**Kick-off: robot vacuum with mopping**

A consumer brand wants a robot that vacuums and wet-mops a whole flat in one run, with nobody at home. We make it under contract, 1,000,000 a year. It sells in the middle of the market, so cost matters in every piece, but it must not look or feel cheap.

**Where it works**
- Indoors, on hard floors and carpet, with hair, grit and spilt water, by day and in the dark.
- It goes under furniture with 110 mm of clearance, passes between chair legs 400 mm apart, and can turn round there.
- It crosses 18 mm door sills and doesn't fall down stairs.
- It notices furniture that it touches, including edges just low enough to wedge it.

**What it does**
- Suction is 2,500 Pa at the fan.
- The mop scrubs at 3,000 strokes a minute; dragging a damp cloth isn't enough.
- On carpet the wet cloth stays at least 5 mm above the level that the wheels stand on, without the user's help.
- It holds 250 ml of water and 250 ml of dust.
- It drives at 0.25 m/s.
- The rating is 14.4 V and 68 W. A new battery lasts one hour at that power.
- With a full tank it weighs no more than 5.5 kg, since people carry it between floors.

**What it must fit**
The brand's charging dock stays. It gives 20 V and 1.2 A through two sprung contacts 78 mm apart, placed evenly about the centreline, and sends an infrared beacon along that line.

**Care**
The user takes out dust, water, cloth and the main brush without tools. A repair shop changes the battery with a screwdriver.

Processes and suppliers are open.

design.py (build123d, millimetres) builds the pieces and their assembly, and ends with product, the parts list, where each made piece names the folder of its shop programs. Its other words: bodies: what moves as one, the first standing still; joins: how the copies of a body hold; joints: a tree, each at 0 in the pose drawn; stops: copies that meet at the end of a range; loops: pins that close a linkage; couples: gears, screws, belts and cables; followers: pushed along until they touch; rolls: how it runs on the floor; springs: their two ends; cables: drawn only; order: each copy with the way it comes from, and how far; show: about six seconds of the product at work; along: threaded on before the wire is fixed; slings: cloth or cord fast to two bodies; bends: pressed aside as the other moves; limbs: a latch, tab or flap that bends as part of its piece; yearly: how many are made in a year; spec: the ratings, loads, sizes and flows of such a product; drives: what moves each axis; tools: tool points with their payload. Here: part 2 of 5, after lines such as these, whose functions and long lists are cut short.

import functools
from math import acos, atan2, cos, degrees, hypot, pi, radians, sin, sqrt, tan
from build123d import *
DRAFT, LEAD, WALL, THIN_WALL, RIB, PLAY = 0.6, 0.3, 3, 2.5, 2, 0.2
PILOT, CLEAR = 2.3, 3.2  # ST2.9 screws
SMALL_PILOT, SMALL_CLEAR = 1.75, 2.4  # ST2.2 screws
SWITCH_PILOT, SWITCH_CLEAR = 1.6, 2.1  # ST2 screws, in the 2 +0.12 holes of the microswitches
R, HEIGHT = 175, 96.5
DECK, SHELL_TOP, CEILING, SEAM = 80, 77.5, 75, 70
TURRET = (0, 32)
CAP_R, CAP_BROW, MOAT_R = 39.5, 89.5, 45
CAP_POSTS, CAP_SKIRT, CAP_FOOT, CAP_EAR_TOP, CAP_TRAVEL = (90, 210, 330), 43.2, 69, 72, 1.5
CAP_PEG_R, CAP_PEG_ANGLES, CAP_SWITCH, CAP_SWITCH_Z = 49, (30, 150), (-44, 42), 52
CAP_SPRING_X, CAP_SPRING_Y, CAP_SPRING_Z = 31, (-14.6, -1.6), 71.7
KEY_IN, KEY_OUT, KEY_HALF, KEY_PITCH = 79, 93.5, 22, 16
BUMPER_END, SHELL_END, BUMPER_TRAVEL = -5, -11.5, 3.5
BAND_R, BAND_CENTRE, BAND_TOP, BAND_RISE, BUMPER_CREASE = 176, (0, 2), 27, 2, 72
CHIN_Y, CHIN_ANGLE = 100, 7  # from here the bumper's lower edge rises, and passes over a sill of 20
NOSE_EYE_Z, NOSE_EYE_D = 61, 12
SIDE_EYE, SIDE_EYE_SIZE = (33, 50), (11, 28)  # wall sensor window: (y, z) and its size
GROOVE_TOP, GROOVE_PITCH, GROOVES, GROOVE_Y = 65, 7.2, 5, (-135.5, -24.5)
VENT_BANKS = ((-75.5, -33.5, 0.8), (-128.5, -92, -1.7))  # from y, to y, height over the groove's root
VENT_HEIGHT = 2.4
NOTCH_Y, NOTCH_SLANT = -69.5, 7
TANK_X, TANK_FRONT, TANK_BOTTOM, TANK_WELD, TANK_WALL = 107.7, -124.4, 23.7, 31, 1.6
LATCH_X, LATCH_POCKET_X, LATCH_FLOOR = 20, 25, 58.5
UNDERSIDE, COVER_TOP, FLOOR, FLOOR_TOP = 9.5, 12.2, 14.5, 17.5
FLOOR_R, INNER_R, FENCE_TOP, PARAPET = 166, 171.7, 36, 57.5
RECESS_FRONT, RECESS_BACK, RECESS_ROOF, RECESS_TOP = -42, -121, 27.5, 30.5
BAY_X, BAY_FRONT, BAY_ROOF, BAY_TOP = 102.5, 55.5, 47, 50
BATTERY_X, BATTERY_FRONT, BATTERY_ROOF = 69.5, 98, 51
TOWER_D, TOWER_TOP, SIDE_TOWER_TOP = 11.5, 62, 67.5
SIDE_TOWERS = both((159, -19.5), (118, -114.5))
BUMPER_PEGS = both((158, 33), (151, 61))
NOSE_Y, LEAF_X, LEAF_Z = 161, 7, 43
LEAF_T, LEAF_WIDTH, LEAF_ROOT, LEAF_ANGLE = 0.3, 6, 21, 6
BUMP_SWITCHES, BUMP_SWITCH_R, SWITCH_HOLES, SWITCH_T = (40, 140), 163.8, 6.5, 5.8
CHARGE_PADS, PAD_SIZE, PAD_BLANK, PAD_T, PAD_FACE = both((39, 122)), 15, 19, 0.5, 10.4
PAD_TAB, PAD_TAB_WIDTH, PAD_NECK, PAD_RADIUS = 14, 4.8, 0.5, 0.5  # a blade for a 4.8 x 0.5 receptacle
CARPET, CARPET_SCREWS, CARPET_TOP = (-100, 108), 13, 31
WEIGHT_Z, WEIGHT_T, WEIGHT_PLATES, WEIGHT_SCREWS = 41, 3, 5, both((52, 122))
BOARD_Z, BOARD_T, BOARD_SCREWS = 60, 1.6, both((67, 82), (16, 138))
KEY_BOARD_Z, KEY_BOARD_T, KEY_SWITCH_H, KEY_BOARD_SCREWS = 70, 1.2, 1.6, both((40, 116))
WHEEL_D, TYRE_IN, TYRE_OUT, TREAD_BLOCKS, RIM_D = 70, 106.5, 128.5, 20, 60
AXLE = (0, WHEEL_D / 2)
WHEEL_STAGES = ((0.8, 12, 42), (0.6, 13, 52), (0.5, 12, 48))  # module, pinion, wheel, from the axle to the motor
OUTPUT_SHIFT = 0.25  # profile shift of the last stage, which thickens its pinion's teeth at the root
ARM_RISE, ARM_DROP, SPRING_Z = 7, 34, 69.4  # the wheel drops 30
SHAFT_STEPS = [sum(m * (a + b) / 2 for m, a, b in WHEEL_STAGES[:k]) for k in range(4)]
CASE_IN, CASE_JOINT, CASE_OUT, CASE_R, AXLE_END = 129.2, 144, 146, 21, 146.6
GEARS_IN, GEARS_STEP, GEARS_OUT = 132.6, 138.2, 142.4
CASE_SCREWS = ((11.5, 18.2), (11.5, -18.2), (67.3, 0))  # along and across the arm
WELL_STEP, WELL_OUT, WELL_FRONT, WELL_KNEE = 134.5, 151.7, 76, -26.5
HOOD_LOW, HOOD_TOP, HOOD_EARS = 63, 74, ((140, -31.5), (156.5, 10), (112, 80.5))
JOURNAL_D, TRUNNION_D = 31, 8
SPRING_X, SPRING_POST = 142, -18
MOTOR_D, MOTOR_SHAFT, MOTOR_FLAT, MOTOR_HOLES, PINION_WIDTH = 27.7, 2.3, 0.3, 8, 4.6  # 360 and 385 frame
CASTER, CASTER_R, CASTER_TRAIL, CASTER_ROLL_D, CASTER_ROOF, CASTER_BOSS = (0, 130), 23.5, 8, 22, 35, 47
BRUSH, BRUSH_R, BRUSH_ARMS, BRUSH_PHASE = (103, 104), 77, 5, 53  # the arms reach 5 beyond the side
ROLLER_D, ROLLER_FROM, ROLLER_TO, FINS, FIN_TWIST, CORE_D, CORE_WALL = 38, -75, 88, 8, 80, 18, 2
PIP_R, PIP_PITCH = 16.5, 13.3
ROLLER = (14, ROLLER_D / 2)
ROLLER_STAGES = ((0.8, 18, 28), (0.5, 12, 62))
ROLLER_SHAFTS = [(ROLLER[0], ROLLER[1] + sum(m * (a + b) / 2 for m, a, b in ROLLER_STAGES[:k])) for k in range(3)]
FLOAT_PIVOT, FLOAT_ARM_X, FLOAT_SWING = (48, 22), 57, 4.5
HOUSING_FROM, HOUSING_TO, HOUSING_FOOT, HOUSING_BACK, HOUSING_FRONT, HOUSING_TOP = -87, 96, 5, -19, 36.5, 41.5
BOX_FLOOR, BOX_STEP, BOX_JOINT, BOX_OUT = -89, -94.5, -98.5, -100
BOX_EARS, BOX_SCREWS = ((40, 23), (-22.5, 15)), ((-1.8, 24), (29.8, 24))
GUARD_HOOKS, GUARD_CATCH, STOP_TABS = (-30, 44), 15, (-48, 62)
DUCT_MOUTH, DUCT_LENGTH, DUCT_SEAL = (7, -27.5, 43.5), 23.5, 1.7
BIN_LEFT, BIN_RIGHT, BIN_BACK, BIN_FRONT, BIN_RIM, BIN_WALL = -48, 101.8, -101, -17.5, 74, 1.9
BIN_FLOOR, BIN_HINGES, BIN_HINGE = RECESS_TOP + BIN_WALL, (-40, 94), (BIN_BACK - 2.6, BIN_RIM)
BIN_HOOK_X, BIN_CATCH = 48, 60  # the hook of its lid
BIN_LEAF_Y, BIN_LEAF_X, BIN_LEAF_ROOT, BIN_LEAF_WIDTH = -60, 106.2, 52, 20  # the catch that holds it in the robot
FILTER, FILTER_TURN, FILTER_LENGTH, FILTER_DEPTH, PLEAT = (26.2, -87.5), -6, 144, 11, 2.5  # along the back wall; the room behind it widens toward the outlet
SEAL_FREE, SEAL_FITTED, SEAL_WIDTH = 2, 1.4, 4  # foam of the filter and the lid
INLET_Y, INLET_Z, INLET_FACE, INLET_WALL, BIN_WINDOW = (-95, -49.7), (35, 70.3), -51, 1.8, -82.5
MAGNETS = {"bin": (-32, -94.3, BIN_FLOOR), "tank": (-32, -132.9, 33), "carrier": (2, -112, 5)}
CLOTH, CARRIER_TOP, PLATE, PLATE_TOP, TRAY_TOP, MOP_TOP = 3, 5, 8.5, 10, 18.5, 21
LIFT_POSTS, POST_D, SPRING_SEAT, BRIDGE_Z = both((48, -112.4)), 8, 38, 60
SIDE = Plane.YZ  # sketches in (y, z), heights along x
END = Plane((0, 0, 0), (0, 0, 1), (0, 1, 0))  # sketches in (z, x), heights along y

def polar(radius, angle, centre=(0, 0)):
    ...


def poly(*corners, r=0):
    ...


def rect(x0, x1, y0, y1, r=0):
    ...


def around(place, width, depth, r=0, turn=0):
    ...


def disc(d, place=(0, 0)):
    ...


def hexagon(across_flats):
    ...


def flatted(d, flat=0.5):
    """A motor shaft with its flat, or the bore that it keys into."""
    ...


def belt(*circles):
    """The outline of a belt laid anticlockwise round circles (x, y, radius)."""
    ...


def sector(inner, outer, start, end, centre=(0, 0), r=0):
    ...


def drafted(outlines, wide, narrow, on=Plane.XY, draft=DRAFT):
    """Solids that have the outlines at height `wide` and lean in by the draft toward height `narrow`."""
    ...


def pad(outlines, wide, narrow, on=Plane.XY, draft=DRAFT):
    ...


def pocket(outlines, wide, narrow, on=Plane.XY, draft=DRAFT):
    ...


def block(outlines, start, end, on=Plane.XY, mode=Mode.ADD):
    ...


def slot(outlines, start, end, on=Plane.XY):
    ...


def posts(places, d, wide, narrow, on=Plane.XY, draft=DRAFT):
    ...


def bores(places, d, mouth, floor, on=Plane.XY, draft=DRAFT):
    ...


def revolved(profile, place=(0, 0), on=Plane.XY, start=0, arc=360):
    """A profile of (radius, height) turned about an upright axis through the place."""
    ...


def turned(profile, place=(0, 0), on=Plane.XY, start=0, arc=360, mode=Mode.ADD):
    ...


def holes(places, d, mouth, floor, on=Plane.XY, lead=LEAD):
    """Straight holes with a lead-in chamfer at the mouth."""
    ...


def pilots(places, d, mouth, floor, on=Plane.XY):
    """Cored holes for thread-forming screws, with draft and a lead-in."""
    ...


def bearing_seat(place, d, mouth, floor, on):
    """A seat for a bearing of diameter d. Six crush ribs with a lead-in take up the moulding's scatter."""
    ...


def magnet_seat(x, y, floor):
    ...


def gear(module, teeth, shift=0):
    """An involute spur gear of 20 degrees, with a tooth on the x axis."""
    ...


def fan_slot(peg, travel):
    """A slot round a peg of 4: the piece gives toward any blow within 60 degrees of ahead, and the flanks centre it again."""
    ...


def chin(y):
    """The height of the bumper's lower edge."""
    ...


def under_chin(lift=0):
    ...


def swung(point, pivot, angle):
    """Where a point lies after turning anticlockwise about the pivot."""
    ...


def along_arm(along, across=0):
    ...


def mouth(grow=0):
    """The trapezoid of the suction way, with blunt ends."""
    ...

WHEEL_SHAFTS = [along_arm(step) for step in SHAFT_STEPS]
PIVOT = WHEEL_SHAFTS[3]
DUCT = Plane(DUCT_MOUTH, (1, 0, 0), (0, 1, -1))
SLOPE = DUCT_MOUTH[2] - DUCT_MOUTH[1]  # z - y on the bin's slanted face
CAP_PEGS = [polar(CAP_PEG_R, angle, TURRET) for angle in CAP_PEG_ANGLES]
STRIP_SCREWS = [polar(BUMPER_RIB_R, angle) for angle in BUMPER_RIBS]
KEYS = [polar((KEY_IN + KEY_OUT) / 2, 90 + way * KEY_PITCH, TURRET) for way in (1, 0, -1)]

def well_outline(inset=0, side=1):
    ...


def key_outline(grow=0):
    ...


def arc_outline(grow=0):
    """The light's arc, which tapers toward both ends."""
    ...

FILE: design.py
def make_turret_cap():
    """A bumper of its own: it slides on two pegs against two springs, and its finger trips a switch."""
    inside, (x, y) = CAP_SKIRT - 1.9, CAP_SWITCH
    with BuildPart() as cap:
        turned([(0, HEIGHT), (CAP_R - 1.6, HEIGHT), (CAP_R - 0.5, HEIGHT - 0.5), (CAP_R - 0.1, HEIGHT - 1.6), (CAP_R, CAP_BROW), (CAP_R - 1.9, CAP_BROW), (CAP_R - 2.1, HEIGHT - 2), (0, HEIGHT - 2)], TURRET)
        turned([(CAP_R + 1, 81.5), (CAP_R + 2.2, 81.5), (CAP_SKIRT - 0.2, 79.6), (CAP_SKIRT, CAP_FOOT), (inside, CAP_FOOT), (inside - 0.2, 79), (CAP_R + 1, 79.6)], TURRET)
        for angle in CAP_POSTS:
            post = revolved([(CAP_R - 3.45, HEIGHT - 1.9), (CAP_R - 1, HEIGHT - 1.9), (CAP_R - 0.15, CAP_BROW), (CAP_R - 0.2, 80.2), (CAP_R - 3.3, 82)], TURRET, start=angle - 5, arc=10)
            add(post & drafted(sector(CAP_R - 5, CAP_R + 2, angle - 3.6, angle + 3.6, TURRET), HEIGHT - 1.9, 79)[0])
            turned([(CAP_R - 1.8, CAP_BROW + 1), (CAP_R - 0.5, CAP_BROW + 1), (CAP_R + 0.15, CAP_BROW + 0.3), (CAP_R + 0.25, 83.5), (CAP_R + 1.8, 81.4), (CAP_R + 1.8, 79.7), (CAP_R + 0.4, 79.7), (CAP_R - 1.6, 81.5)],
                   TURRET, start=angle - 3.2, arc=6.4)
        # ears, spring lugs and finger
        bore = disc(2 * CAP_SKIRT - 1, TURRET)
        block([belt((u, v + 0.5, 5.5), (*polar(CAP_SKIRT - 1, angle - 4 * (u > 0) + 4 * (u < 0), TURRET), 6.5)) - bore for (u, v), angle in zip(CAP_PEGS, CAP_PEG_ANGLES)], CAP_FOOT, CAP_EAR_TOP)
        pad([rect(u - 2.5, u + 2.5, CAP_SPRING_Y[1], CAP_SPRING_Y[1] + RIB) + (rect(u + way * 1.5 - 1, u + way * 1.5 + 1, CAP_SPRING_Y[1], 8) - bore) for way in (1, -1) for u in [way * CAP_SPRING_X]], CAP_FOOT, CEILING - 0.3)
        block([around((u, CAP_SPRING_Y[1] - 1), 2.2, 2.4) for u in (CAP_SPRING_X, -CAP_SPRING_X)], CAP_SPRING_Z - 1.1, CAP_SPRING_Z + 1.1)
        pad(rect(x + 1.5, x + 4.1, y + 5.6, y + 9.8), CAP_FOOT, CAP_SWITCH_Z + 1.5)
        slot([fan_slot(peg, CAP_TRAVEL) for peg in CAP_PEGS], CAP_FOOT, CAP_EAR_TOP)
    return cap.part


def make_key_strip():
    with BuildPart() as keys:
        block(key_outline(2.5), SHELL_TOP - 1, SHELL_TOP)
        block(key_outline(), SHELL_TOP, DECK)
        slot(key_outline(-1.5), SHELL_TOP - 1, DECK - 1.8)
        posts(KEYS, 4, DECK - 1.8, KEY_BOARD_Z + KEY_BOARD_T + KEY_SWITCH_H + 0.3)  # plungers
        for way in (1, -1):
            slot(poly((0, DECK - 0.6), (0.7, DECK + 0.1), (-0.7, DECK + 0.1)), -KEY_IN + 1, -KEY_OUT - 1, Plane(Pos(*TURRET) * Rot(0, 0, way * 9) * Plane.XZ.location))
    return keys.part


def make_light_guide():
    with BuildPart() as guide:
        block(arc_outline(2), SHELL_TOP - 1, SHELL_TOP)
        block(arc_outline(), SHELL_TOP, DECK)
        block(arc_outline(), SHELL_TOP - 1, SHELL_TOP - 4)
    return guide.part


def side_panel(vented):
    """The right side wall. It is drawn from the mould along x, so its edges and vents taper outward."""
    inside, foot, taper = R - WALL, FLOOR + 0.5, 0.07
    roots = [GROOVE_TOP - GROOVE_PITCH * k for k in range(GROOVES)]
    between = lambda y0, y1: drafted(rect(y0, y1, 0, DECK), 0, R + 2, SIDE, 0)[0]
    ring = lambda *profile: revolved(list(profile), start=-90, arc=90)
    plan = (disc(2 * R) & rect(TANK_X + 0.4, R + 1, -R, SHELL_END)).face()
    with BuildPart() as panel:
        add(ring((inside, foot), (R + 0.5, foot + taper), (R + 0.5, SEAM - taper), (inside - 0.1, SEAM)))
        add(drafted(plan.fillet_2d(2, [plan.vertices().sort_by(Axis.X)[-1]]), FLOOR, DECK, draft=0.1), mode=Mode.INTERSECT)
        pad(rect(SHELL_END - 2.6, SHELL_END - 0.3, foot + 0.5, SEAM - 0.5), inside + 0.8, 167.2, SIDE)  # the return at the bumper gap
        notch = drafted(poly((NOTCH_Y + NOTCH_SLANT * 1.2, foot - 2.5), (NOTCH_Y - NOTCH_SLANT * 0.2, RECESS_ROOF + 2.5), (-R, RECESS_ROOF + 2.5), (-R, foot - 2.5)), 0, R + 2, SIDE, 0)[0]
        add(notch & ring((inside - 0.5, 0), (R + 0.5, 0), (R + 0.5, RECESS_ROOF + taper), (inside - 0.5, RECESS_ROOF)), mode=Mode.SUBTRACT)
        add([ring((R - 1.1, z), (R + 0.5, z - 3.6), (R + 0.5, z + 3.5)) & between(*GROOVE_Y) for z in roots], mode=Mode.SUBTRACT)
        add(ring((R - 0.5, FLOOR_TOP), (R + 0.5, FLOOR_TOP - 0.7), (R + 0.5, FLOOR_TOP + 0.7)) & between(NOTCH_Y, 0), mode=Mode.SUBTRACT)  # the seam at its foot
        if vented:
            half = VENT_HEIGHT / 2
            vent = lambda z: ring((inside - 0.5, z - half + taper), (R + 0.5, z - half), (R + 0.5, z + half), (inside - 0.5, z + half - taper))
            add([vent(z + lift) & between(y0, y1) for y0, y1, lift in VENT_BANKS for z in roots], mode=Mode.SUBTRACT)
        for x, y in SIDE_TOWERS[::2]:  # forks under the shell's screws
            fork = drafted(rect(y - 4.5, y + 4.5, SIDE_TOWER_TOP - 0.1, SIDE_TOWER_TOP + 2.1), x + 13, x - 3.5, SIDE)[0]
            add((fork & drafted(disc(2 * inside + 1), 0, DECK, draft=0)[0]) - drafted(belt((x - 6, y, CLEAR / 2 + 0.1), (x, y, CLEAR / 2)), 0, DECK, draft=0)[0])
    return panel.part


def make_right_side_panel():
    return side_panel(False)


def make_left_side_panel():
    return mirror(side_panel(True), Plane.YZ)


def bumper_ends(ahead=0):
    """What lies behind the bumper's two ends."""
    end = BUMPER_END + ahead
    return drafted(poly((end, FLOOR - 1), (end + 0.7, DECK - 1.5), (end + 2.5, DECK + 0.5), (-2 * R, DECK + 0.5), (-2 * R, FLOOR - 1)), -R - 5, R + 5, SIDE, 0)[0]


ON_BAND = Plane(Pos(0, 0.8, -2) * Rot(BAND_RISE, 0, 0))  # the band rises toward the nose


def make_bumper():
    outer = [(R, FLOOR), (R - 0.55, BUMPER_CREASE), (R - 0.85, BUMPER_CREASE + 0.3), (R - 0.9, 75.5), (172.2, DECK), (170.6, DECK), (168, 77.6)]
    with BuildPart() as skirt:
        turned([(160, UNDERSIDE), (BAND_R + 0.05, UNDERSIDE), (BAND_R - 0.15, BAND_TOP), (BAND_R - 4, BAND_TOP + 4), (160, BAND_TOP + 4)], BAND_CENTRE, ON_BAND, start=-20, arc=220)
        block(poly((-1, -10), (220, -10), (220, BAND_TOP + 10), (-1, BAND_TOP + 2.6), r=13), -R - 5, R + 5, SIDE, Mode.INTERSECT)
    with BuildPart() as bumper:
        turned(outer + [(168, FLOOR)], start=-10, arc=200)
        add(skirt.part)
        ribs = drafted([disc(5.8, place) for place in STRIP_SCREWS], 77, FLOOR)
        room = revolved([(0, FLOOR), (R - WALL, FLOOR), (R - WALL - 0.6, 74.6), (170.3, 76.6), (168, 75.8), (0, 75.8)], start=-90)
        room += revolved([(0, UNDERSIDE), (BAND_R - WALL + 0.05, UNDERSIDE), (BAND_R - WALL - 0.15, BAND_TOP - 1.2), (BAND_R - 7, BAND_TOP + 3), (0, BAND_TOP + 3)], BAND_CENTRE, ON_BAND, start=5, arc=170)
        add(room.cut(*ribs), mode=Mode.SUBTRACT)
        add([bumper_ends(), under_chin()], mode=Mode.SUBTRACT)
        slot(disc(NOSE_EYE_D, (NOSE_EYE_Z, 0)), 168, R + 2, END)
        slot(around(SIDE_EYE, *SIDE_EYE_SIZE, 5), 160, R + 2, SIDE)
        for x, y in STRIP_SCREWS:
            pilots([(x, y)], SMALL_PILOT, chin(y - 1.2), chin(y) + 9)
    return bumper.part


def pane(outline, on):
    """A window that fills its opening in the bumper, with a flange behind the wall. outline: for so much more all round."""
    wall = lambda out, deep, more: revolved([(R - out, FLOOR), (R - out - 0.6, 74.6), (R - deep - 0.6, 74.6), (R - deep, FLOOR)], start=-45, arc=180) & drafted(outline(more), 160, R + 2, on, 0)[0]
    add(wall(0.1, WALL + 1.2, -PLAY / 2))
    add(wall(WALL + 0.05, WALL + 1.2, 2.5))
    add(wall(1.5, WALL + 2, -1.4), mode=Mode.SUBTRACT)


def make_nose_window():
    with BuildPart() as window:
        pane(lambda more: disc(NOSE_EYE_D + 2 * more, (NOSE_EYE_Z, 0)), END)
    return window.part


def make_side_window():
    width, height = SIDE_EYE_SIZE
    with BuildPart() as window:
        pane(lambda more: around(SIDE_EYE, width + 2 * more, height + 2 * more, 5 + more), SIDE)
    return window.part


STRIP_T, SINK_D, SINK_DEPTH = 2.1, 3.9, 0.25  # its countersinks, and how far the screws' heads lie under its face


def make_bumper_strip():
    """At the sides it runs between the chassis and the bottom cover; ahead of them it is narrow, and rises with the bumper."""
    bottom, top = FLOOR - STRIP_T, FLOOR - PLAY
    outline = disc(2 * BAND_R - 1, BAND_CENTRE) & rect(-200, 200, BUMPER_END, 200)
    with BuildPart() as strip:
        block(outline - disc(2 * FLOOR_R + 8), bottom, BAND_TOP)
        add(under_chin(), mode=Mode.INTERSECT)
        add(under_chin(-STRIP_T), mode=Mode.SUBTRACT)
        block((outline - disc(2 * FLOOR_R - 6)) & rect(-200, 200, BUMPER_END, CHIN_Y), bottom, top)
        block([rect(x - 7.5, x + 7.5, y - 5, y + 9, 3) for x, y in BUMPER_PEGS], bottom, top)
        slot([fan_slot(peg, BUMPER_TRAVEL) for peg in BUMPER_PEGS], bottom, FLOOR)
        for x, y in STRIP_SCREWS:
            head = chin(y) - STRIP_T + SINK_DEPTH
            turned([(0, head - 1), (SINK_D / 2, head - 1), (SINK_D / 2, head + 0.25), (SMALL_CLEAR / 2, head + 1), (SMALL_CLEAR / 2, head + 3), (0, head + 3)], (x, y), mode=Mode.SUBTRACT)
    return strip.part


LEAF_RADIUS = 2
LEAF_KNEE = polar(LEAF_RADIUS, LEAF_ANGLE - 90, (LEAF_ROOT, LEAF_T + LEAF_RADIUS))
LEAF_ARM = 29.4  # its tip bears on the bumper


def make_bumper_spring():
    """Built with its root on y = 0 and its arm toward +x."""
    centre = (LEAF_ROOT, LEAF_T + LEAF_RADIUS)
    with BuildPart() as leaf:
        block(rect(LEAF_X - 5, LEAF_ROOT, 0, LEAF_T), -LEAF_WIDTH / 2, LEAF_WIDTH / 2)
        block(sector(LEAF_RADIUS, LEAF_RADIUS + LEAF_T, -90, LEAF_ANGLE - 90, centre), -LEAF_WIDTH / 2, LEAF_WIDTH / 2)
        block(Pos(*LEAF_KNEE) * Rot(0, 0, LEAF_ANGLE) * rect(0, LEAF_ARM, -LEAF_T, 0), -LEAF_WIDTH / 2, LEAF_WIDTH / 2)
        slot(disc(SMALL_CLEAR, (0, LEAF_X)), -1, 1, END)
    return leaf.part


def make_charging_pad():
    """A plate with a blade turned up at its rear edge, which is pressed through the chassis; its contact face is z = 0."""
    bend = (-PAD_BLANK / 2 - PAD_NECK, PAD_T + PAD_RADIUS)
    with BuildPart() as contact:
        block(around((0, 0), PAD_BLANK, PAD_BLANK), 0, PAD_T)
        tab = sector(PAD_RADIUS, PAD_RADIUS + PAD_T, 180, 270, bend) + rect(bend[0], 0, 0, PAD_T) + rect(bend[0] - PAD_RADIUS - PAD_T, bend[0] - PAD_RADIUS, bend[1], bend[1] + PAD_TAB)
        block(tab, -PAD_TAB_WIDTH / 2, PAD_TAB_WIDTH / 2, SIDE)
    return contact.part


def make_counterweight():
    """One plate of the stack. With a full tank and the mop lifted, the stack keeps the centre of mass 11 ahead of the axle: 0.5 Nm hold the nose down."""
    half = ((62, BATTERY_FRONT + 4.5), (62, 130), (44, 147.5))
    with BuildPart() as plate:
        block(poly(*half, *((-x, y) for x, y in half[::-1]), r=3), 0, WEIGHT_T)
        slot([disc(11, CASTER), *(disc(7.2, place) for place in BOARD_SCREWS[2:]), *(disc(3.4, place) for place in WEIGHT_SCREWS)], 0, WEIGHT_T)
    return plate.part


def make_carpet_washer():
    """The sensor squeezes it by a quarter."""
    with BuildPart() as washer:
        block(disc(16.5) - disc(10.5), 0, 2)
    return washer.part


def make_carpet_cover():
    with BuildPart() as cover:
        block([belt((0, 0, 10), (0, way * CARPET_SCREWS, 3.2)) for way in (1, -1)], 0, 2)
        slot([around((0, 0), 10, 6, 2), disc(SMALL_CLEAR, (0, CARPET_SCREWS)), disc(SMALL_CLEAR, (0, -CARPET_SCREWS))], 0, 2)
    return cover.part


# ---------------------------------------------------------------- wheel modules
def case_outline(inset=0):
    return belt((*AXLE, CASE_R - inset), (*PIVOT, 14.6 - inset))


CASE_BOSSES = [along_arm(*place) for place in CASE_SCREWS]
WHEEL_MOTOR_SCREWS = [along_arm(SHAFT_STEPS[3], way * MOTOR_HOLES) for way in (1, -1)]
BEARING_SEAT = CASE_IN - 2.6


def horn(ahead, up, drop=0):
    """A point of the spring's horn, which swings equally far to both sides of upright."""
    return swung((PIVOT[0] + ahead, PIVOT[1] + up), PIVOT, drop - ARM_DROP / 2)


HORN_KNEE, HORN_BROW, FLAG_TOP = horn(-3, 24.5), horn(3, 26), 27
HORN_EYE = (HORN_KNEE[0] + 3, SPRING_Z)


def make_right_gear_case():
    floor = CASE_IN + 2
    with BuildPart() as case:
        pad(case_outline(), CASE_IN, CASE_JOINT, SIDE)
        block(disc(RIM_D - 2, AXLE), CASE_IN, CASE_IN + 1.5, SIDE)
        block(disc(33.5, PIVOT), CASE_IN, CASE_IN + 1.5, SIDE)
        pocket(case_outline(2), CASE_JOINT, floor, SIDE)
        posts(CASE_BOSSES, 5, CASE_IN + 1, CASE_JOINT, SIDE)
        posts(WHEEL_SHAFTS[1:3], 6, floor, GEARS_IN - PLAY, SIDE)
        pad(poly(horn(-3, 13.6), horn(3, 13.6), HORN_BROW, (HORN_BROW[0], SPRING_Z + 3), (HORN_KNEE[0], SPRING_Z + 3), HORN_KNEE, r=1), CASE_JOINT, CASE_JOINT - 4, SIDE)
        pad(poly(horn(-3.3, 13.4), horn(3.3, 13.4), horn(3.3, 17), horn(-3.3, 17)), CASE_IN + 1, CASE_JOINT, SIDE)
        pad(poly(horn(-2.9, 16), horn(-0.6, 16), horn(-0.6, FLAG_TOP), horn(-2.9, FLAG_TOP)), CASE_JOINT - 3.8, CASE_IN + 1, SIDE)  # the flag for the drop switch
        turned([(14.05, CASE_IN), (16.75, CASE_IN), (16.5, BAY_X + WALL + 0.4), (JOURNAL_D / 2, BAY_X + WALL + 0.4), (JOURNAL_D / 2 - 0.035, BAY_X + LEAD), (JOURNAL_D / 2 - LEAD, BAY_X), (14.35, BAY_X)], PIVOT, SIDE)
        posts([AXLE], 17, CASE_IN, BEARING_SEAT - 1.3, SIDE)
        bearing_seat(AXLE, 13, floor, BEARING_SEAT, SIDE)
        slot([disc(11, AXLE), disc(10.2, PIVOT), *(disc(2.7, place) for place in WHEEL_MOTOR_SCREWS)], BEARING_SEAT - 2, floor, SIDE)
        slot(disc(2, HORN_EYE), CASE_JOINT - 4, CASE_JOINT, SIDE)
        holes(WHEEL_SHAFTS[1:3], 2.98, GEARS_IN - PLAY, CASE_IN + 1.1, SIDE)
        pilots(CASE_BOSSES, SMALL_PILOT, CASE_JOINT, CASE_JOINT - 11, SIDE)
    return case.part


def make_left_gear_case():
    return mirror(make_right_gear_case(), Plane.YZ)


def make_right_case_cover():
    shoulder = WELL_OUT - WALL - 0.5
    with BuildPart() as cover:
        block([case_outline(0.15), *(disc(5.6, place) for place in CASE_BOSSES)], CASE_JOINT, CASE_OUT, SIDE)
        posts(WHEEL_SHAFTS[1:3], 6, CASE_JOINT, GEARS_OUT + PLAY, SIDE)
        posts([AXLE], 13, CASE_JOINT, GEARS_OUT + PLAY, SIDE)
        posts([AXLE], 13, CASE_OUT, AXLE_END + 1.2, SIDE)
        block([Pos(*AXLE) * Rot(0, 0, ARM_RISE) * sector(CASE_R - 3.2, CASE_R - 2.1, 72, 288)], CASE_JOINT, CASE_JOINT - 1.5, SIDE)  # a lip that centres it in the case
        turned([(0, CASE_OUT), (5.5, CASE_OUT), (5.5, shoulder), (TRUNNION_D / 2, shoulder), (TRUNNION_D / 2, WELL_OUT - LEAD), (TRUNNION_D / 2 - LEAD, WELL_OUT), (0, WELL_OUT)], PIVOT, SIDE)
        bores([PIVOT], 5, WELL_OUT, CASE_OUT, SIDE)
        holes(WHEEL_SHAFTS[1:3], 3.05, GEARS_OUT + PLAY, CASE_JOINT + 0.4, SIDE)
        bearing_seat(AXLE, 9, GEARS_OUT + PLAY, AXLE_END, SIDE)
        slot(disc(7, AXLE), AXLE_END, AXLE_END + 2, SIDE)
        slot([disc(SMALL_CLEAR, place) for place in CASE_BOSSES], CASE_JOINT - 2, CASE_OUT, SIDE)
    return cover.part


def make_left_case_cover():
    return mirror(make_right_case_cover(), Plane.YZ)


LEVER_TIP = (11, 7.45)
DROP_SWITCH = (123.3, horn(-2.9, FLAG_TOP, ARM_DROP)[0] - LEVER_TIP[1] + 3)  # the flag moves its lever by 3 at the end of the drop, so a sill doesn't trip it
DROP_SCREWS = [(DROP_SWITCH[0] + way * SWITCH_HOLES / 2, DROP_SWITCH[1]) for way in (1, -1)]


def hood_body(wall=0, roof=0):
    """A flat part over the gear case and an arch over the tyre."""
    foot, top = PIVOT[1], HOOD_TOP - 1.2 * roof
    arch = poly((RECESS_FRONT - 1, foot - 1), (RECESS_FRONT - 1, top - 24), (-16.5 + 0.6 * roof, top), (16.5 - 0.6 * roof, top), (43, top - 25.5), (43, foot - 1))
    over_tyre = drafted(rect(BAY_X + wall, WELL_STEP - wall, RECESS_FRONT + wall, 42 - wall), foot, HOOD_TOP)[0] & drafted(arch, BAY_X - 1, WELL_STEP + 1, SIDE, 0)[0]
    return drafted(well_outline(wall), foot, HOOD_LOW - roof)[0] + over_tyre


def make_right_hood():
    foot, low = PIVOT[1], HOOD_LOW - 2
    reach = (HOOD_LOW - foot) * tan(radians(ARM_DROP / 2)) + 3 / cos(radians(ARM_DROP / 2))  # of the horn, where it passes the roof
    with BuildPart() as hood:
        add(hood_body())
        block([belt((*ear, 3.2), (*root, 3.6)) for ear, root in zip(HOOD_EARS, ((140, -28.9), (153.9, 10), (112, 78.3)))], foot, foot + 2)
        pad(rect(SPRING_X - 1.7, SPRING_X + 1.7, SPRING_POST - 4, SPRING_POST, 1.2), HOOD_LOW, CEILING - 0.5)  # the top shell keeps the spring's hook on this post
        pad(rect(SPRING_X - 1, SPRING_X + 1, SPRING_POST - 7.8, SPRING_POST - 2), HOOD_LOW, SPRING_Z - 0.5)
        pad(rect(SPRING_X - 0.8, SPRING_X + 0.8, SPRING_POST - 2, PIVOT[0] - reach - 8), HOOD_LOW, HOOD_LOW + 1.5)
        add(hood_body(WALL, HOOD_LOW - low), mode=Mode.SUBTRACT)
        pad(rect(SPRING_X - 0.8, SPRING_X + 0.8, WELL_KNEE + 2, PIVOT[0] - reach - 2), low, low - 3.4)  # carries the spring's pull
        pad(rect(WELL_STEP, CASE_JOINT, AXLE[0] - 1, AXLE[0] + 1), low, AXLE[1] + CASE_R + 0.05)  # the arm's upper stop
        posts(DROP_SCREWS, 4.8, low, low - 5.6)
        slot(rect(CASE_IN, CASE_JOINT + 1, PIVOT[0] - reach, HORN_BROW[0] + 0.6), low - 1, HOOD_LOW)
        slot(disc(JOURNAL_D + PLAY, PIVOT), BAY_X - 1, BAY_X + WALL + 1, SIDE)
        slot(disc(TRUNNION_D + PLAY, PIVOT), WELL_OUT - WALL - 1, WELL_OUT + 1, SIDE)
        slot([disc(CLEAR, ear) for ear in HOOD_EARS], foot, foot + 2)
        pilots(DROP_SCREWS, SWITCH_PILOT, HOOD_LOW, low - 6)
    return hood.part


def make_left_hood():
    return mirror(make_right_hood(), Plane.YZ)


def wheel_of(stage, start, end, shift=0):
    module, _, teeth = stage
    block(gear(module, teeth, -shift), start, end)


def pinion_of(stage, start, end, shift=0):
    module, teeth, _ = stage
    block(gear(module, teeth, shift), start, end)


def make_motor_pinion():
    with BuildPart() as pinion:
        pinion_of(WHEEL_STAGES[2], 0, PINION_WIDTH)
        slot(flatted(MOTOR_SHAFT - 0.06, MOTOR_FLAT), 0, PINION_WIDTH)
    return pinion.part


def make_first_gear():
    """Heights count from the inner end of the gear train."""
    step, width = GEARS_STEP - GEARS_IN, GEARS_OUT - GEARS_IN
    with BuildPart() as wheel:
        wheel_of(WHEEL_STAGES[2], 1.6, step - 0.4)
        block(disc(6), 0, step - 0.4)
        pinion_of(WHEEL_STAGES[1], step - 0.4, width)
        slot(disc(19) - disc(7), 1.6, 3)
        holes([(0, 0)], 3.15, 0, width, lead=0.2)
    return wheel.part


def make_second_gear():
    step, width = GEARS_STEP - GEARS_IN, GEARS_OUT - GEARS_IN
    with BuildPart() as wheel:
        pinion_of(WHEEL_STAGES[0], 0, step + 0.2, OUTPUT_SHIFT)
        wheel_of(WHEEL_STAGES[1], step + 0.2, width)
        slot(disc(25.5) - disc(7), width - 1.8, width)
        holes([(0, 0)], 3.15, 0, width, lead=0.2)
    return wheel.part


def make_output_gear():
    step = GEARS_STEP - GEARS_IN
    with BuildPart() as wheel:
        wheel_of(WHEEL_STAGES[0], 0, step - PLAY, OUTPUT_SHIFT)
        slot(disc(27) - disc(9), 2.2, step)
        block(disc(8), -1, step + 0.8)
        slot(hexagon(AXLE_FLATS[1] + 0.06), -1, step + 0.8)
    return wheel.part


AXLE_HEAD, AXLE_HEX, AXLE_JOURNAL = TYRE_IN + 3.5, GEARS_IN - 1, GEARS_STEP - 0.7
AXLE_GROOVE, AXLE_D, AXLE_END_D, AXLE_FLATS = GEARS_STEP + 0.85, 6, 4, (9, 5)
CLIP_GROOVE = (3.2, 0.65)  # for a DIN 6799 clip


def make_axle():
    """Heights are distances from the robot's middle plane."""
    end = AXLE_END_D / 2
    with BuildPart() as axle:
        turned([(0, AXLE_HEAD), (AXLE_D / 2, AXLE_HEAD), (AXLE_D / 2, AXLE_HEX), (end, AXLE_HEX), (end, AXLE_END - LEAD), (end - LEAD, AXLE_END), (0, AXLE_END)])
        block(hexagon(AXLE_FLATS[0]), TYRE_IN, AXLE_HEAD)
        block(hexagon(AXLE_FLATS[1]), AXLE_HEX, AXLE_JOURNAL)
        slot(disc(AXLE_D) - disc(CLIP_GROOVE[0]), AXLE_GROOVE, AXLE_GROOVE + CLIP_GROOVE[1])
    return axle.part


def make_wheel_hub():
    rim = RIM_D / 2
    with BuildPart() as hub:
        turned([(3.2, AXLE_HEAD), (3.02, BEARING_SEAT), (4, BEARING_SEAT), (4.1, BEARING_SEAT - 2), (5.2, BEARING_SEAT - 2), (5.4, AXLE_HEAD + 2), (7.2, AXLE_HEAD + 2), (7.3, TYRE_IN + 2.5), (rim - 2.4, TYRE_IN + 2.5),
                (rim - 2.1, TYRE_OUT), (rim - 0.25, TYRE_OUT), (rim, TYRE_IN), (3.2, TYRE_IN)])
        pad([around(polar(16.5, 60 * k), 24.6, 1.7, turn=60 * k) for k in range(6)], TYRE_IN + 2.5, BEARING_SEAT - 4)
        pocket(hexagon(AXLE_FLATS[0] + 0.1), TYRE_IN, AXLE_HEAD)
    return hub.part


def make_tyre():
    """Two rows of blocks, set off by half a pitch."""
    middle, pitch = (TYRE_IN + TYRE_OUT) / 2, 360 / TREAD_BLOCKS
    with BuildPart() as tyre:
        turned([(RIM_D / 2, TYRE_IN), (WHEEL_D / 2 - 2.2, TYRE_IN), (WHEEL_D / 2 - 2, middle), (WHEEL_D / 2 - 2.2, TYRE_OUT), (RIM_D / 2 - 0.25, TYRE_OUT)])
        for edge, first in ((TYRE_IN, 0), (TYRE_OUT, pitch / 2)):
            lug = drafted(sector(WHEEL_D / 2 - 3, WHEEL_D / 2, first - 0.3 * pitch, first + 0.3 * pitch), middle, edge)[0]
            add([lug.moved(Rot(0, 0, pitch * k)) for k in range(TREAD_BLOCKS)])
    return tyre.part


def coil(outer, wire, length):
    """The room that a coil spring fills."""
    with BuildPart() as spring:
        block(disc(outer) - disc(outer - 2 * wire), 0, length)
    return spring.part


WHEEL_SPRING = (6.5, 0.9, HORN_KNEE[0] - SPRING_POST)  # outside, wire, fitted length
MOP_SPRING = (11, 0.5, SPRING_SEAT - MOP_TOP)
LATCH_COIL = (6, 0.45, 76 - LATCH_FLOOR)
CAP_COIL = (4, 0.35, CAP_SPRING_Y[1] - CAP_SPRING_Y[0])


def make_wheel_spring():
    return coil(*WHEEL_SPRING)


def make_mop_spring():
    return coil(*MOP_SPRING)


def make_latch_spring():
    return coil(*LATCH_COIL)


def make_cap_spring():
    return coil(*CAP_COIL)


# ---------------------------------------------------------------- caster and side brush
CASTER_AXLE = (-CASTER_TRAIL, CASTER_ROLL_D / 2)
STEM_FOOT, STEM_COLLAR, STEM_TOP = CASTER_ROOF - 8.2, CASTER_ROOF - 1.2, CASTER_BOSS + 2.5
STEM_D, STEM_GROOVE = 4, CASTER_BOSS + 0.1
STEM_PROFILE = [(0, STEM_FOOT), (STEM_D / 2 - LEAD, STEM_FOOT), (STEM_D / 2, STEM_FOOT + LEAD), (STEM_D / 2, STEM_COLLAR), (3.5, STEM_COLLAR), (3.5, CASTER_ROOF),
                (STEM_D / 2, CASTER_ROOF), (STEM_D / 2, STEM_TOP - LEAD), (STEM_D / 2 - LEAD, STEM_TOP), (0, STEM_TOP)]

def make_caster_shell():
    with BuildPart() as shell:
        turned([(0, 6), (13, 6), (CASTER_R - 0.2, 12), (CASTER_R, 24), (CASTER_R - 1.6, 24), (CASTER_R - 1.9, 13), (12.6, 7.8), (0, 7.8)])  # its cone rides over a sill
        add(drafted(rect(-12.3, 12.3, -30, 5.5, 5.5), 7, 25.3)[0] & revolved([(0, 7), (12.8, 7), (CASTER_R - 1, 12.5), (CASTER_R - 0.8, 24), (CASTER_R - 1, 25.3), (0, 25.3)]))
        turned([(0, 25.3), (4.2, 25.3), (4.1, STEM_COLLAR), (0, STEM_COLLAR)])
        pocket(around((0, -CASTER_TRAIL), 19, 23.6, 3), 5, 23.5)
        holes([(0, 0)], 3.92, STEM_COLLAR, STEM_FOOT - 1)
        slot(disc(2.92, CASTER_AXLE), -13, CASTER_R + 1, SIDE)
    return shell.part


def make_caster_roller():
    crown = CASTER_ROLL_D / 2
    with BuildPart() as roller:
        with BuildSketch(Plane.XZ):
            with BuildLine():
                ThreePointArc((crown - 2, -9), (crown, 0), (crown - 2, 9))
                Polyline((crown - 2, 9), (1.67, 9), (1.57, 0), (1.67, -9), (crown - 2, -9))
            make_face()
        revolve(axis=Axis.Z)
        for way in (1, -1):
            turned([(3.4, 9 * way), (crown - 3.5, 9 * way), (crown - 3.65, way), (3.55, way)], mode=Mode.SUBTRACT)
    return roller.part


def make_caster_stem():
    with BuildPart() as stem:
        turned(STEM_PROFILE)
        slot(disc(STEM_D + 1) - disc(CLIP_GROOVE[0]), STEM_GROOVE, STEM_GROOVE + CLIP_GROOVE[1])
    return stem.part


STUB_END, BRUSH_HUB = 10, (4.5, 8)


def make_brush_hub():
    low, high = BRUSH_HUB
    with BuildPart() as hub:
        turned([(3.1, low), (11, low), (11, low + 2), (6.3, low + 2), (6.3, high), (6.2, FLOOR + 1), (0, FLOOR + 1), (0, high), (3.1, high)])
        pocket(hexagon(7.2), FLOOR + 1, STUB_END)
        slot(disc(CLEAR), low, STUB_END)
    return hub.part


def make_brush_arms():
    low, high = BRUSH_HUB
    arm = poly((12.5, low), (30, 2), (BRUSH_R, 0), (BRUSH_R, 1.4), (30, 4), (12.5, low + 2.8))
    with BuildPart() as arms:
        turned([(11, low), (14, low), (14, low + 2.6), (12.5, high), (6.3, high), (6.3, low + 2), (11, low + 2)])
        for k in range(BRUSH_ARMS):
            block(arm, -1.5, 1.5, Plane(Rot(0, 0, 360 / BRUSH_ARMS * k) * Plane.XZ.location))
    return arms.part


# ---------------------------------------------------------------- roller module
IDLE_FROM, IDLE_TO, IDLE_SIZE = HOUSING_TO - 2, HOUSING_TO + 4, 13
HOUSING_SLOPE = SLOPE - DUCT_LENGTH * sqrt(2)
TAB_TIP = -32
TAB_FOOT = COVER_TOP + (FLOAT_PIVOT[0] - TAB_TIP) * sin(radians(FLOAT_SWING))


def housing_section(inset=0, foot=HOUSING_FOOT):
    slope, top, front, back = HOUSING_SLOPE - inset * sqrt(2), HOUSING_TOP - inset, HOUSING_FRONT - inset, HOUSING_BACK + inset
    section = poly((back - 0.15, foot), (front + 0.15, foot), (front - 0.25, top), (top - slope, top), (back, back + slope)).face()
    return section.fillet_2d(21.5 - inset, [max(section.vertices(), key=lambda v: v.X + v.Y)])


def make_roller_housing():
    stop_high = BAY_ROOF - (FLOAT_PIVOT[0] - 4) * sin(radians(FLOAT_SWING))
    with BuildPart() as housing:
        block(housing_section(), HOUSING_FROM - 1, HOUSING_TO + 1, SIDE)
        add(drafted(rect(HOUSING_FROM, HOUSING_TO + 0.2, -50, 60), HOUSING_FOOT, 50), mode=Mode.INTERSECT)
        pad(rect(HOUSING_TO - 1, IDLE_TO + 1.9, ROLLER[0] - IDLE_SIZE / 2 - 2, ROLLER[0] + IDLE_SIZE / 2 + 2, 1), HOUSING_FOOT, ROLLER[1] + IDLE_SIZE / 2 + 1.8)
        pad(rect(HOUSING_FROM, HOUSING_FROM + 4.4, HOUSING_FRONT - 2, BOX_EARS[0][0] + 3), BOX_EARS[0][1] - 4, BOX_EARS[0][1] + 3)
        pad(rect(HOUSING_FROM, HOUSING_FROM + 4.4, BOX_EARS[1][0] - 3, HOUSING_BACK + 1), HOUSING_FOOT, BOX_EARS[1][1] + 3)
        pad([rect(x - 5, x + 5, HOUSING_BACK - 1.1, HOUSING_FRONT + 1.1) for x in GUARD_HOOKS], HOUSING_FOOT, GUARD_CATCH)
        for way in (1, -1):
            x = way * FLOAT_ARM_X
            block(belt((HOUSING_FRONT - 4, FLOAT_PIVOT[1], 6), (*FLOAT_PIVOT, 3.6)), x - 1.5, x + 1.5, SIDE)
            block(disc(4, FLOAT_PIVOT), x, x + way * 4.3, SIDE)
        block([rect(x - 4, x + 4, TAB_TIP, HOUSING_BACK + 1) for x in STOP_TABS], TAB_FOOT, TAB_FOOT + 2)
        block([rect(x - 4, x + 4, 4, 6) for x in (-30, 80)], HOUSING_TOP - 1, stop_high)
        add(drafted(housing_section(THIN_WALL, HOUSING_FOOT - 1), HOUSING_FROM - 1, HOUSING_TO, SIDE, 0)[0] & drafted(rect(-BAY_X, IDLE_FROM, -50, 60), HOUSING_FOOT - 1, 50)[0], mode=Mode.SUBTRACT)
        pocket(rect(IDLE_FROM - 2, IDLE_TO + 0.45, ROLLER[0] - IDLE_SIZE / 2 - 0.3, ROLLER[0] + IDLE_SIZE / 2 + 0.3), HOUSING_FOOT, ROLLER[1] + IDLE_SIZE / 2)
        slot(around((HOUSING_FROM, ROLLER[0]), 3.6, 6.6), ROLLER_SHAFTS[1][1], HOUSING_TOP + 1)
        slot(mouth(1.2), DUCT_LENGTH - 1, DUCT_LENGTH + THIN_WALL + 0.3, DUCT)
        slot([disc(SMALL_PILOT, place) for place in BOX_EARS], HOUSING_FROM - 1, HOUSING_FROM + 5, SIDE)
    return housing.part


ROLLER_MOTOR_SCREWS = [(ROLLER_SHAFTS[2][0] + way * MOTOR_HOLES, ROLLER_SHAFTS[2][1]) for way in (1, -1)]
ROLLER_BEARING = BOX_FLOOR + 0.5


def box_outline(inset=0):
    return belt((*ROLLER, 14 - inset), (*ROLLER_SHAFTS[1], 18.3 - inset), (*ROLLER_MOTOR_SCREWS[0], 7.2 - inset), (*ROLLER_MOTOR_SCREWS[1], 7.2 - inset), (*ROLLER_SHAFTS[1], 18.3 - inset))


def make_roller_gearbox():
    with BuildPart() as box:
        block([housing_section(), disc(MOTOR_D, ROLLER_SHAFTS[2]), *(around(place, 9, 6, 2) for place in BOX_EARS)], HOUSING_FROM, BOX_FLOOR, SIDE)
        pad(box_outline(), HOUSING_FROM, BOX_JOINT, SIDE)
        posts(BOX_SCREWS, 5, BOX_FLOOR, BOX_JOINT, SIDE)
        pocket(box_outline(1.7), BOX_JOINT, BOX_FLOOR, SIDE)
        posts(BOX_SCREWS, 4.6, BOX_FLOOR, BOX_JOINT, SIDE)
        posts([ROLLER], 23, HOUSING_FROM, ROLLER_BEARING + 6, SIDE)
        posts(ROLLER_SHAFTS[1:2], 6, HOUSING_FROM, HOUSING_FROM + 1.7, SIDE)
        bearing_seat(ROLLER, 19, BOX_FLOOR, ROLLER_BEARING + 5, SIDE)
        slot(disc(15, ROLLER), BOX_FLOOR, ROLLER_BEARING + 7, SIDE)
        holes(ROLLER_SHAFTS[1:2], 2.98, BOX_FLOOR, HOUSING_FROM + 0.8, SIDE)
        slot([disc(10.2, ROLLER_SHAFTS[2]), *(disc(2.7, place) for place in ROLLER_MOTOR_SCREWS), *(disc(SMALL_CLEAR, place) for place in BOX_EARS)], BOX_FLOOR, HOUSING_FROM, SIDE)
        pilots(BOX_SCREWS, SMALL_PILOT, BOX_JOINT, BOX_FLOOR - 1, SIDE)
    return box.part


def make_gearbox_cover():
    with BuildPart() as cover:
        block([box_outline(0.1), *(disc(5, place) for place in BOX_SCREWS)], BOX_JOINT, BOX_OUT, SIDE)
        posts(ROLLER_SHAFTS[:2], 6, BOX_OUT, BOX_OUT - 1.3, SIDE)
        holes(ROLLER_SHAFTS[1:2], 3.05, BOX_JOINT, BOX_OUT - 0.3, SIDE)
        holes([ROLLER], 3.2, BOX_JOINT, BOX_OUT - 0.3, SIDE)
        slot([disc(SMALL_CLEAR, place) for place in BOX_SCREWS], BOX_JOINT, BOX_OUT, SIDE)
    return cover.part


def make_roller_step_gear():
    """Heights are x in the robot."""
    with BuildPart() as wheel:
        pinion_of(ROLLER_STAGES[0], BOX_FLOOR - PLAY, BOX_STEP - PLAY)
        wheel_of(ROLLER_STAGES[1], BOX_STEP - PLAY, BOX_JOINT + PLAY)
        slot(disc(26) - disc(7), BOX_JOINT, BOX_JOINT + 1.8)
        slot(disc(10) - disc(6), BOX_FLOOR, BOX_STEP + 0.5)
        slot(disc(3.15), BOX_FLOOR, BOX_JOINT)
    return wheel.part


KEY_END = ROLLER_BEARING + 1.8


def make_roller_drive_gear():
    with BuildPart() as wheel:
        wheel_of(ROLLER_STAGES[0], BOX_FLOOR - 0.4, BOX_STEP + PLAY)
        slot(disc(16.5) - disc(5), BOX_STEP, BOX_FLOOR - 2.6)
        block(disc(12), BOX_FLOOR - 0.4, ROLLER_BEARING)
        block(disc(10.03), ROLLER_BEARING, ROLLER_BEARING + 5.6)
        block(disc(3), BOX_STEP + PLAY, BOX_OUT - 0.1)
        pocket(around((0, 0), 5.3, 5.3, 0.5, 45), ROLLER_BEARING + 5.6, KEY_END - 1.5)
    return wheel.part


def make_roller_tube():
    with BuildPart() as tube:
        block(disc(CORE_D) - disc(CORE_D - 2 * CORE_WALL), ROLLER_FROM, ROLLER_TO)
    return tube.part


def make_roller_fins():
    body, length = CORE_D / 2 + 2, ROLLER_TO - ROLLER_FROM
    with BuildPart() as fins:
        with BuildSketch(Plane.XY.offset(ROLLER_FROM), mode=Mode.PRIVATE) as section:
            with BuildLine():
                for k in range(FINS):
                    at, onward = 360 / FINS * k, 360 / FINS * (k + 1)
                    Polyline(polar(body + 1.5, at - 5.5), polar(ROLLER_D / 2, at - 1.8), polar(ROLLER_D / 2, at + 1.8), polar(body + 1.5, at + 5.5))
                    ThreePointArc(polar(body + 1.5, at + 5.5), polar(body, (at + onward) / 2), polar(body + 1.5, onward - 5.5))
            make_face()
        add(Solid.extrude_linear_with_rotation(section.sketch.face(), (0, 0, ROLLER_FROM), (0, 0, length), FIN_TWIST))
        pips = [(k, PIP_PITCH * (n + 0.5 + k % 2 / 2)) for k in range(FINS) for n in range(int(length / PIP_PITCH))]  # on the leading flanks, staggered from fin to fin
        add([Rot(0, 0, 360 / FINS * k + FIN_TWIST * along / length) * Pos(PIP_R, 0, ROLLER_FROM + along) * Rot(90, 0, 0) * Solid.make_cone(1.1, 0.4, 1.3) for k, along in pips])
        slot(disc(CORE_D), ROLLER_FROM - 1, ROLLER_TO + 1)
    return fins.part


def cap_hollow(end, way):
    return [(r, end + way * x) for r, x in ((0, -10), (4.6, -10), (4, 3.2), (0, 3.2))]


def end_cap(end, way):
    """A plug for the roller's tube with two discs that keep hair from the bearing. The mould splits along its axis, so the faces taper."""
    plug = CORE_D / 2 - CORE_WALL + 0.045
    steps = ((0, -10), (4.6, -10), (plug - 0.4, -9.8), (plug, -9.2), (plug, 0), (8.5, 0.08), (8.5, 1.1), (6, 1.3), (6, 3.2), (10.5, 3.5), (10.5, 4.7), (0, 5.4))
    turned([(r, end + way * x) for r, x in steps])
    turned(cap_hollow(end, way), mode=Mode.SUBTRACT)


def make_drive_cap():
    with BuildPart() as cap:
        end_cap(ROLLER_FROM, -1)
        pad(around((0, 0), 6, 6, 0.5, 45), ROLLER_FROM - 5, ROLLER_BEARING + 6.1)
        pad(around((0, 0), 5.1, 5.1, 0.8, 45), ROLLER_BEARING + 6.1, KEY_END, draft=5)  # tapered, so that the roller swings out of its drive
        bores([(0, 0)], 2.2, ROLLER_FROM - 3, KEY_END + 2)
    return cap.part


def make_idle_cap():
    with BuildPart() as cap:
        end_cap(ROLLER_TO, 1)
        turned([(0, ROLLER_TO + 4.5), (2.8, ROLLER_TO + 4.5), (2.8, IDLE_FROM + 0.2), (2.01, IDLE_FROM + 0.2), (2.01, IDLE_FROM + 4), (1.7, IDLE_FROM + 4.3), (0, IDLE_FROM + 4.3)])
    return cap.part


def make_idle_block():
    with BuildPart() as seat:
        pad(around((0, 0), IDLE_SIZE, IDLE_SIZE, 2.5), IDLE_FROM + 0.2, IDLE_TO)
        bearing_seat((0, 0), 9, IDLE_FROM + 0.2, IDLE_FROM + 4.2, Plane.XY)
        slot(disc(6.5), IDLE_FROM, IDLE_FROM + 4.8)
    return seat.part


GUARD_BOTTOM = HOUSING_FOOT - 2


def make_roller_guard():
    """Four hooks with 45 degree barbs hold it with 14 N each, and it peels off by hand."""
    back, front = HOUSING_BACK - 6.5, HOUSING_FRONT + 3.5
    section = poly((back, GUARD_BOTTOM + 1), (back + 1, GUARD_BOTTOM), (front, GUARD_BOTTOM), (front + 3.6, GUARD_BOTTOM + 4.5), (front + 2.3, GUARD_BOTTOM + 5.6), (front - 0.6, HOUSING_FOOT), (back, HOUSING_FOOT))
    hook = ((1.3, HOUSING_FOOT - 1), (2.8, HOUSING_FOOT - 1), (2.6, GUARD_CATCH + 3), (1.7, GUARD_CATCH + 3), (0.45, GUARD_CATCH + 0.9), (0.45, GUARD_CATCH + 0.6), (1.19, GUARD_CATCH - 0.14))
    with BuildPart() as guard:
        block(section, BOX_OUT, IDLE_TO + 1.6, SIDE)
        slot(rect(ROLLER_FROM - 1, ROLLER_TO + 1, ROLLER[0] - 14.5, ROLLER[0] + 15.5, 3), 0, HOUSING_FOOT)
        pad(around((IDLE_FROM + 3.2, ROLLER[0]), 2.2, 9), HOUSING_FOOT, ROLLER[1] - IDLE_SIZE / 2)
        for x in GUARD_HOOKS:
            for wall, way in ((HOUSING_BACK, -1), (HOUSING_FRONT, 1)):
                slot(rect(x - 5, x + 5, *sorted((wall - way * 1.2, wall + way * 1.3))), 0, HOUSING_FOOT)
                add(drafted(poly(*((wall + way * out, z) for out, z in hook)), x - 5, x + 5, SIDE, 0)[0] & drafted(rect(x - 4, x + 4, -50, 50), GUARD_BOTTOM, GUARD_CATCH + 4)[0])
    return guard.part


LIP_SECTION = ((-8, GUARD_BOTTOM), (-8, GUARD_BOTTOM - 1), (-3.4, GUARD_BOTTOM - 1), (-2, 0.2), (-1, 0.2), (-2.2, GUARD_BOTTOM))


def make_guard_lip():
    with BuildPart() as lip:
        block(poly(*LIP_SECTION), ROLLER_FROM, ROLLER_TO, SIDE)
    return lip.part


DUCT_FOLDS = [(0.3 + 1.9 * (k % 2), 8.5 + 2.6 * k) for k in range(6)]  # how far the outline grows, and at what height
DUCT_BORE = [(5.2, -0.35), (3.9, 0.75), (1.4, 0.8), (1.4, 5.9), *((grow - 0.7, z) for grow, z in DUCT_FOLDS), (0.3, DUCT_LENGTH - 0.9), (0.3, DUCT_LENGTH + THIN_WALL + 1.1)]


def mouth_loft(sections):
    return Solid.make_loft([mouth(grow).wire().moved(Pos(0, 0, z)) for grow, z in sections], ruled=True)


def make_roller_duct():
    """A bellows with a lip for the bin and a bead behind each wall. Heights run from the bin's face down to the roller housing."""
    wall, end = DUCT_SEAL + WALL, DUCT_LENGTH + THIN_WALL
    outside = [(6.2, -0.35), (3.8, DUCT_SEAL), (2.5, DUCT_SEAL + 0.05), (2.5, wall + 0.1), (2.9, wall + 0.5), *DUCT_FOLDS, (2.2, DUCT_LENGTH - 0.1), (1.4, DUCT_LENGTH), (1.4, end + 0.05), (1.8, end + 0.3), (1.1, end + 1.1)]
    with BuildPart() as duct:
        add(mouth_loft(outside))
        add(mouth_loft(DUCT_BORE), mode=Mode.SUBTRACT)
    return duct.part


# ---------------------------------------------------------------- bin and air way
def bin_body(inset=0):
    """The chamfer at its left foot parts the lip of the inlet duct."""
    plan = drafted(rect(BIN_LEFT + inset, BIN_RIGHT - inset, BIN_BACK + inset, BIN_FRONT - inset, 3 - inset), BIN_RIM, RECESS_TOP + inset)[0]
    slope, foot = SLOPE + inset * sqrt(2), BIN_LEFT + 2.1 + inset * sqrt(2)
    chamfer = drafted(poly((RECESS_TOP, foot), (DECK, foot - DECK + RECESS_TOP), (DECK, R), (RECESS_TOP, R)), -R, R, END, 0)[0]
    return plan & chamfer & drafted(poly((20 - slope, 20), (DECK - slope, DECK), (-120, DECK), (-120, 20)), -R, R, SIDE, 0)[0]


ON_FILTER = Pos(*FILTER) * Rot(0, 0, FILTER_TURN)  # x runs along the filter, y from its seat toward the dirt
FILTER_FACE = SEAL_FITTED - (BIN_RIM - BIN_FLOOR) * tan(radians(DRAFT))  # at the rim
BIN_LID, BIN_KNUCKLE, BIN_PIN = BIN_RIM + SEAL_FITTED, 2.4, (2, 12)


def bin_window():
    return rect(INLET_Y[0], BIN_WINDOW, *INLET_Z, 1.5)


def make_filter_seal():
    """Open at the top, where the lid's gasket seals."""
    half, height = FILTER_LENGTH / 2, BIN_RIM - BIN_FLOOR
    with BuildPart() as seal:
        block(rect(-half, half, 0, height) - rect(SEAL_WIDTH - half, half - SEAL_WIDTH, SEAL_WIDTH, 2 * height, 1), 0, SEAL_FREE)
    return seal.part


def make_bin():
    half, guide = FILTER_LENGTH / 2, SEAL_FITTED + FILTER_DEPTH - 2 * (SEAL_FITTED - FILTER_FACE)
    (y, z), out, root = BIN_HINGE, BIN_LEAF_X, BIN_LEAF_ROOT
    ear = belt((y, z, BIN_KNUCKLE), (BIN_BACK + 0.4, z - 5, 0.6)) + rect(y, BIN_BACK + 1, z - 5, z)
    leaf = poly((BIN_RIGHT - 1, root - 4.5), (out - 0.25, root), (out - 0.05, 71), (out + 1, BIN_RIM - 0.1), (out + 1, CEILING - PLAY), (out, CEILING - PLAY), (out - 0.2, SHELL_TOP - 0.6),
                (out - 1.8, SHELL_TOP - 0.6), (out - 2.05, root + 1), (out - 3, root), (BIN_RIGHT - 1, root - 1.5))
    with BuildPart() as dust_bin:
        add(bin_body())
        add(bin_body(BIN_WALL), mode=Mode.SUBTRACT)
        # the filter's seat, guides and sill
        ribs = [rect(*sorted((way * (half - SEAL_WIDTH), way * (half + 5))), v, v + BIN_WALL) for way in (1, -1) for v in (-BIN_WALL, guide)]
        add([rib & bin_body(1) for rib in drafted([ON_FILTER * rib for rib in ribs], BIN_FLOOR, BIN_RIM)])
        pad(ON_FILTER * rect(3 - half, half - 3, -BIN_WALL, 0), BIN_FLOOR, BIN_FLOOR + SEAL_WIDTH)
        magnet_seat(*MAGNETS["bin"])
        # hinge ears, the ledge for the lid's hook, and the catch
        for x in (hinge + way * 4.5 for hinge in BIN_HINGES for way in (1, -1)):
            add(drafted(ear, x - 2, x + 2, SIDE, 0)[0] & drafted(around((x, y), 3, 12), z + BIN_KNUCKLE, z - 6)[0])
        pad(around((BIN_HOOK_X, BIN_FRONT - 0.05), 16, 1.9), BIN_RIM, BIN_CATCH)
        add(drafted(leaf, -R, R, Plane.XZ, 0)[0] & drafted(around((out, BIN_LEAF_Y), 20, BIN_LEAF_WIDTH), SHELL_TOP, root - 5)[0])
        for x in BIN_HINGES:
            slot(disc(BIN_PIN[0] - 0.06, BIN_HINGE), x - 7, x + 7, SIDE)
        slot(bin_window(), BIN_LEFT - 1, BIN_LEFT + BIN_WALL + 0.8, SIDE)
        slot(mouth(), -BIN_WALL - 0.5, 1, DUCT)
    return dust_bin.part


FLAP_T, FLAP_ROOT = 0.5, -8.5


def make_bin_flap():
    """Glued on above the inlet. Suction lifts it; its own weight and the dirt behind it shut it."""
    with BuildPart() as flap:
        block(rect(-33.5, 33.5, FLAP_ROOT - 4, 9.5, 2), 0, FLAP_T)
    return flap.part


def make_bin_gasket():
    """It runs round the rim, and its bar lies on the filter."""
    left, right, back, front = BIN_LEFT + SEAL_WIDTH, BIN_RIGHT - SEAL_WIDTH, BIN_BACK + SEAL_WIDTH, BIN_FRONT - SEAL_WIDTH
    along = lambda x, aside: (x, FILTER[1] + aside + (x - FILTER[0]) * tan(radians(FILTER_TURN)))
    with BuildPart() as gasket:
        block(rect(BIN_LEFT, BIN_RIGHT, BIN_BACK, BIN_FRONT, 3), 0, SEAL_FREE)
        slot([poly(along(left, 6), along(right, 6), (right, front), (left, front), r=2), poly((left, back), (60, back), along(60, -1), along(left, -1), r=2)], 0, SEAL_FREE)
    return gasket.part


def make_bin_lid():
    """It swings open on two pins; a finger frees its hook with 5 N."""
    hook = ((0.97, BIN_LID + 1), (2.4, BIN_LID + 1), (2.25, BIN_CATCH - 3), (1.4, BIN_CATCH - 3), (0.1, BIN_CATCH - 0.7), (0.1, BIN_CATCH - 0.05), (1.13, BIN_CATCH - 0.05))
    (y, z), top = BIN_HINGE, BIN_LID + BIN_WALL
    heel = 2 * y - BIN_BACK  # it meets the bin's wall when the lid lies flat open
    lug = disc(2 * BIN_KNUCKLE, BIN_HINGE) + poly((heel, z), (heel + 0.03, top), (BIN_BACK + 1, top), (BIN_BACK + 1, BIN_LID), (y + BIN_KNUCKLE, BIN_LID), (y + BIN_KNUCKLE, z))
    wells = [((BIN_LEFT + BIN_RIGHT) / 2 + way * 17, -46) for way in (1, -1)]
    with BuildPart() as lid:
        block([rect(BIN_LEFT, BIN_RIGHT, BIN_BACK, BIN_FRONT, 3), around((BIN_HOOK_X, BIN_FRONT), 16.4, 4.8)], BIN_LID, top)
        pad([around(place, 21, 33, 7) for place in wells], BIN_LID, BIN_LID - 8, draft=3)
        pocket([around(place, 18, 30, 5.5) for place in wells], top, top - 8, draft=3)
        slot(rect(BIN_HOOK_X - 7, BIN_HOOK_X + 7, BIN_FRONT - 0.3, BIN_FRONT + 0.97), BIN_LID, top)
        add(drafted(poly(*((BIN_FRONT + out, height) for out, height in hook)), -R, R, SIDE, 0)[0] & drafted(around((BIN_HOOK_X, BIN_FRONT), 13, 10), BIN_LID + 1, BIN_CATCH - 3)[0])
        for x in BIN_HINGES:
            add(drafted(lug, x - 3, x + 3, SIDE, 0)[0] & drafted(around((x, y), 5.6, 12), top, z - 3)[0])
            slot(disc(BIN_PIN[0] + PLAY, BIN_HINGE), x - 3, x + 3, SIDE)
    return lid.part
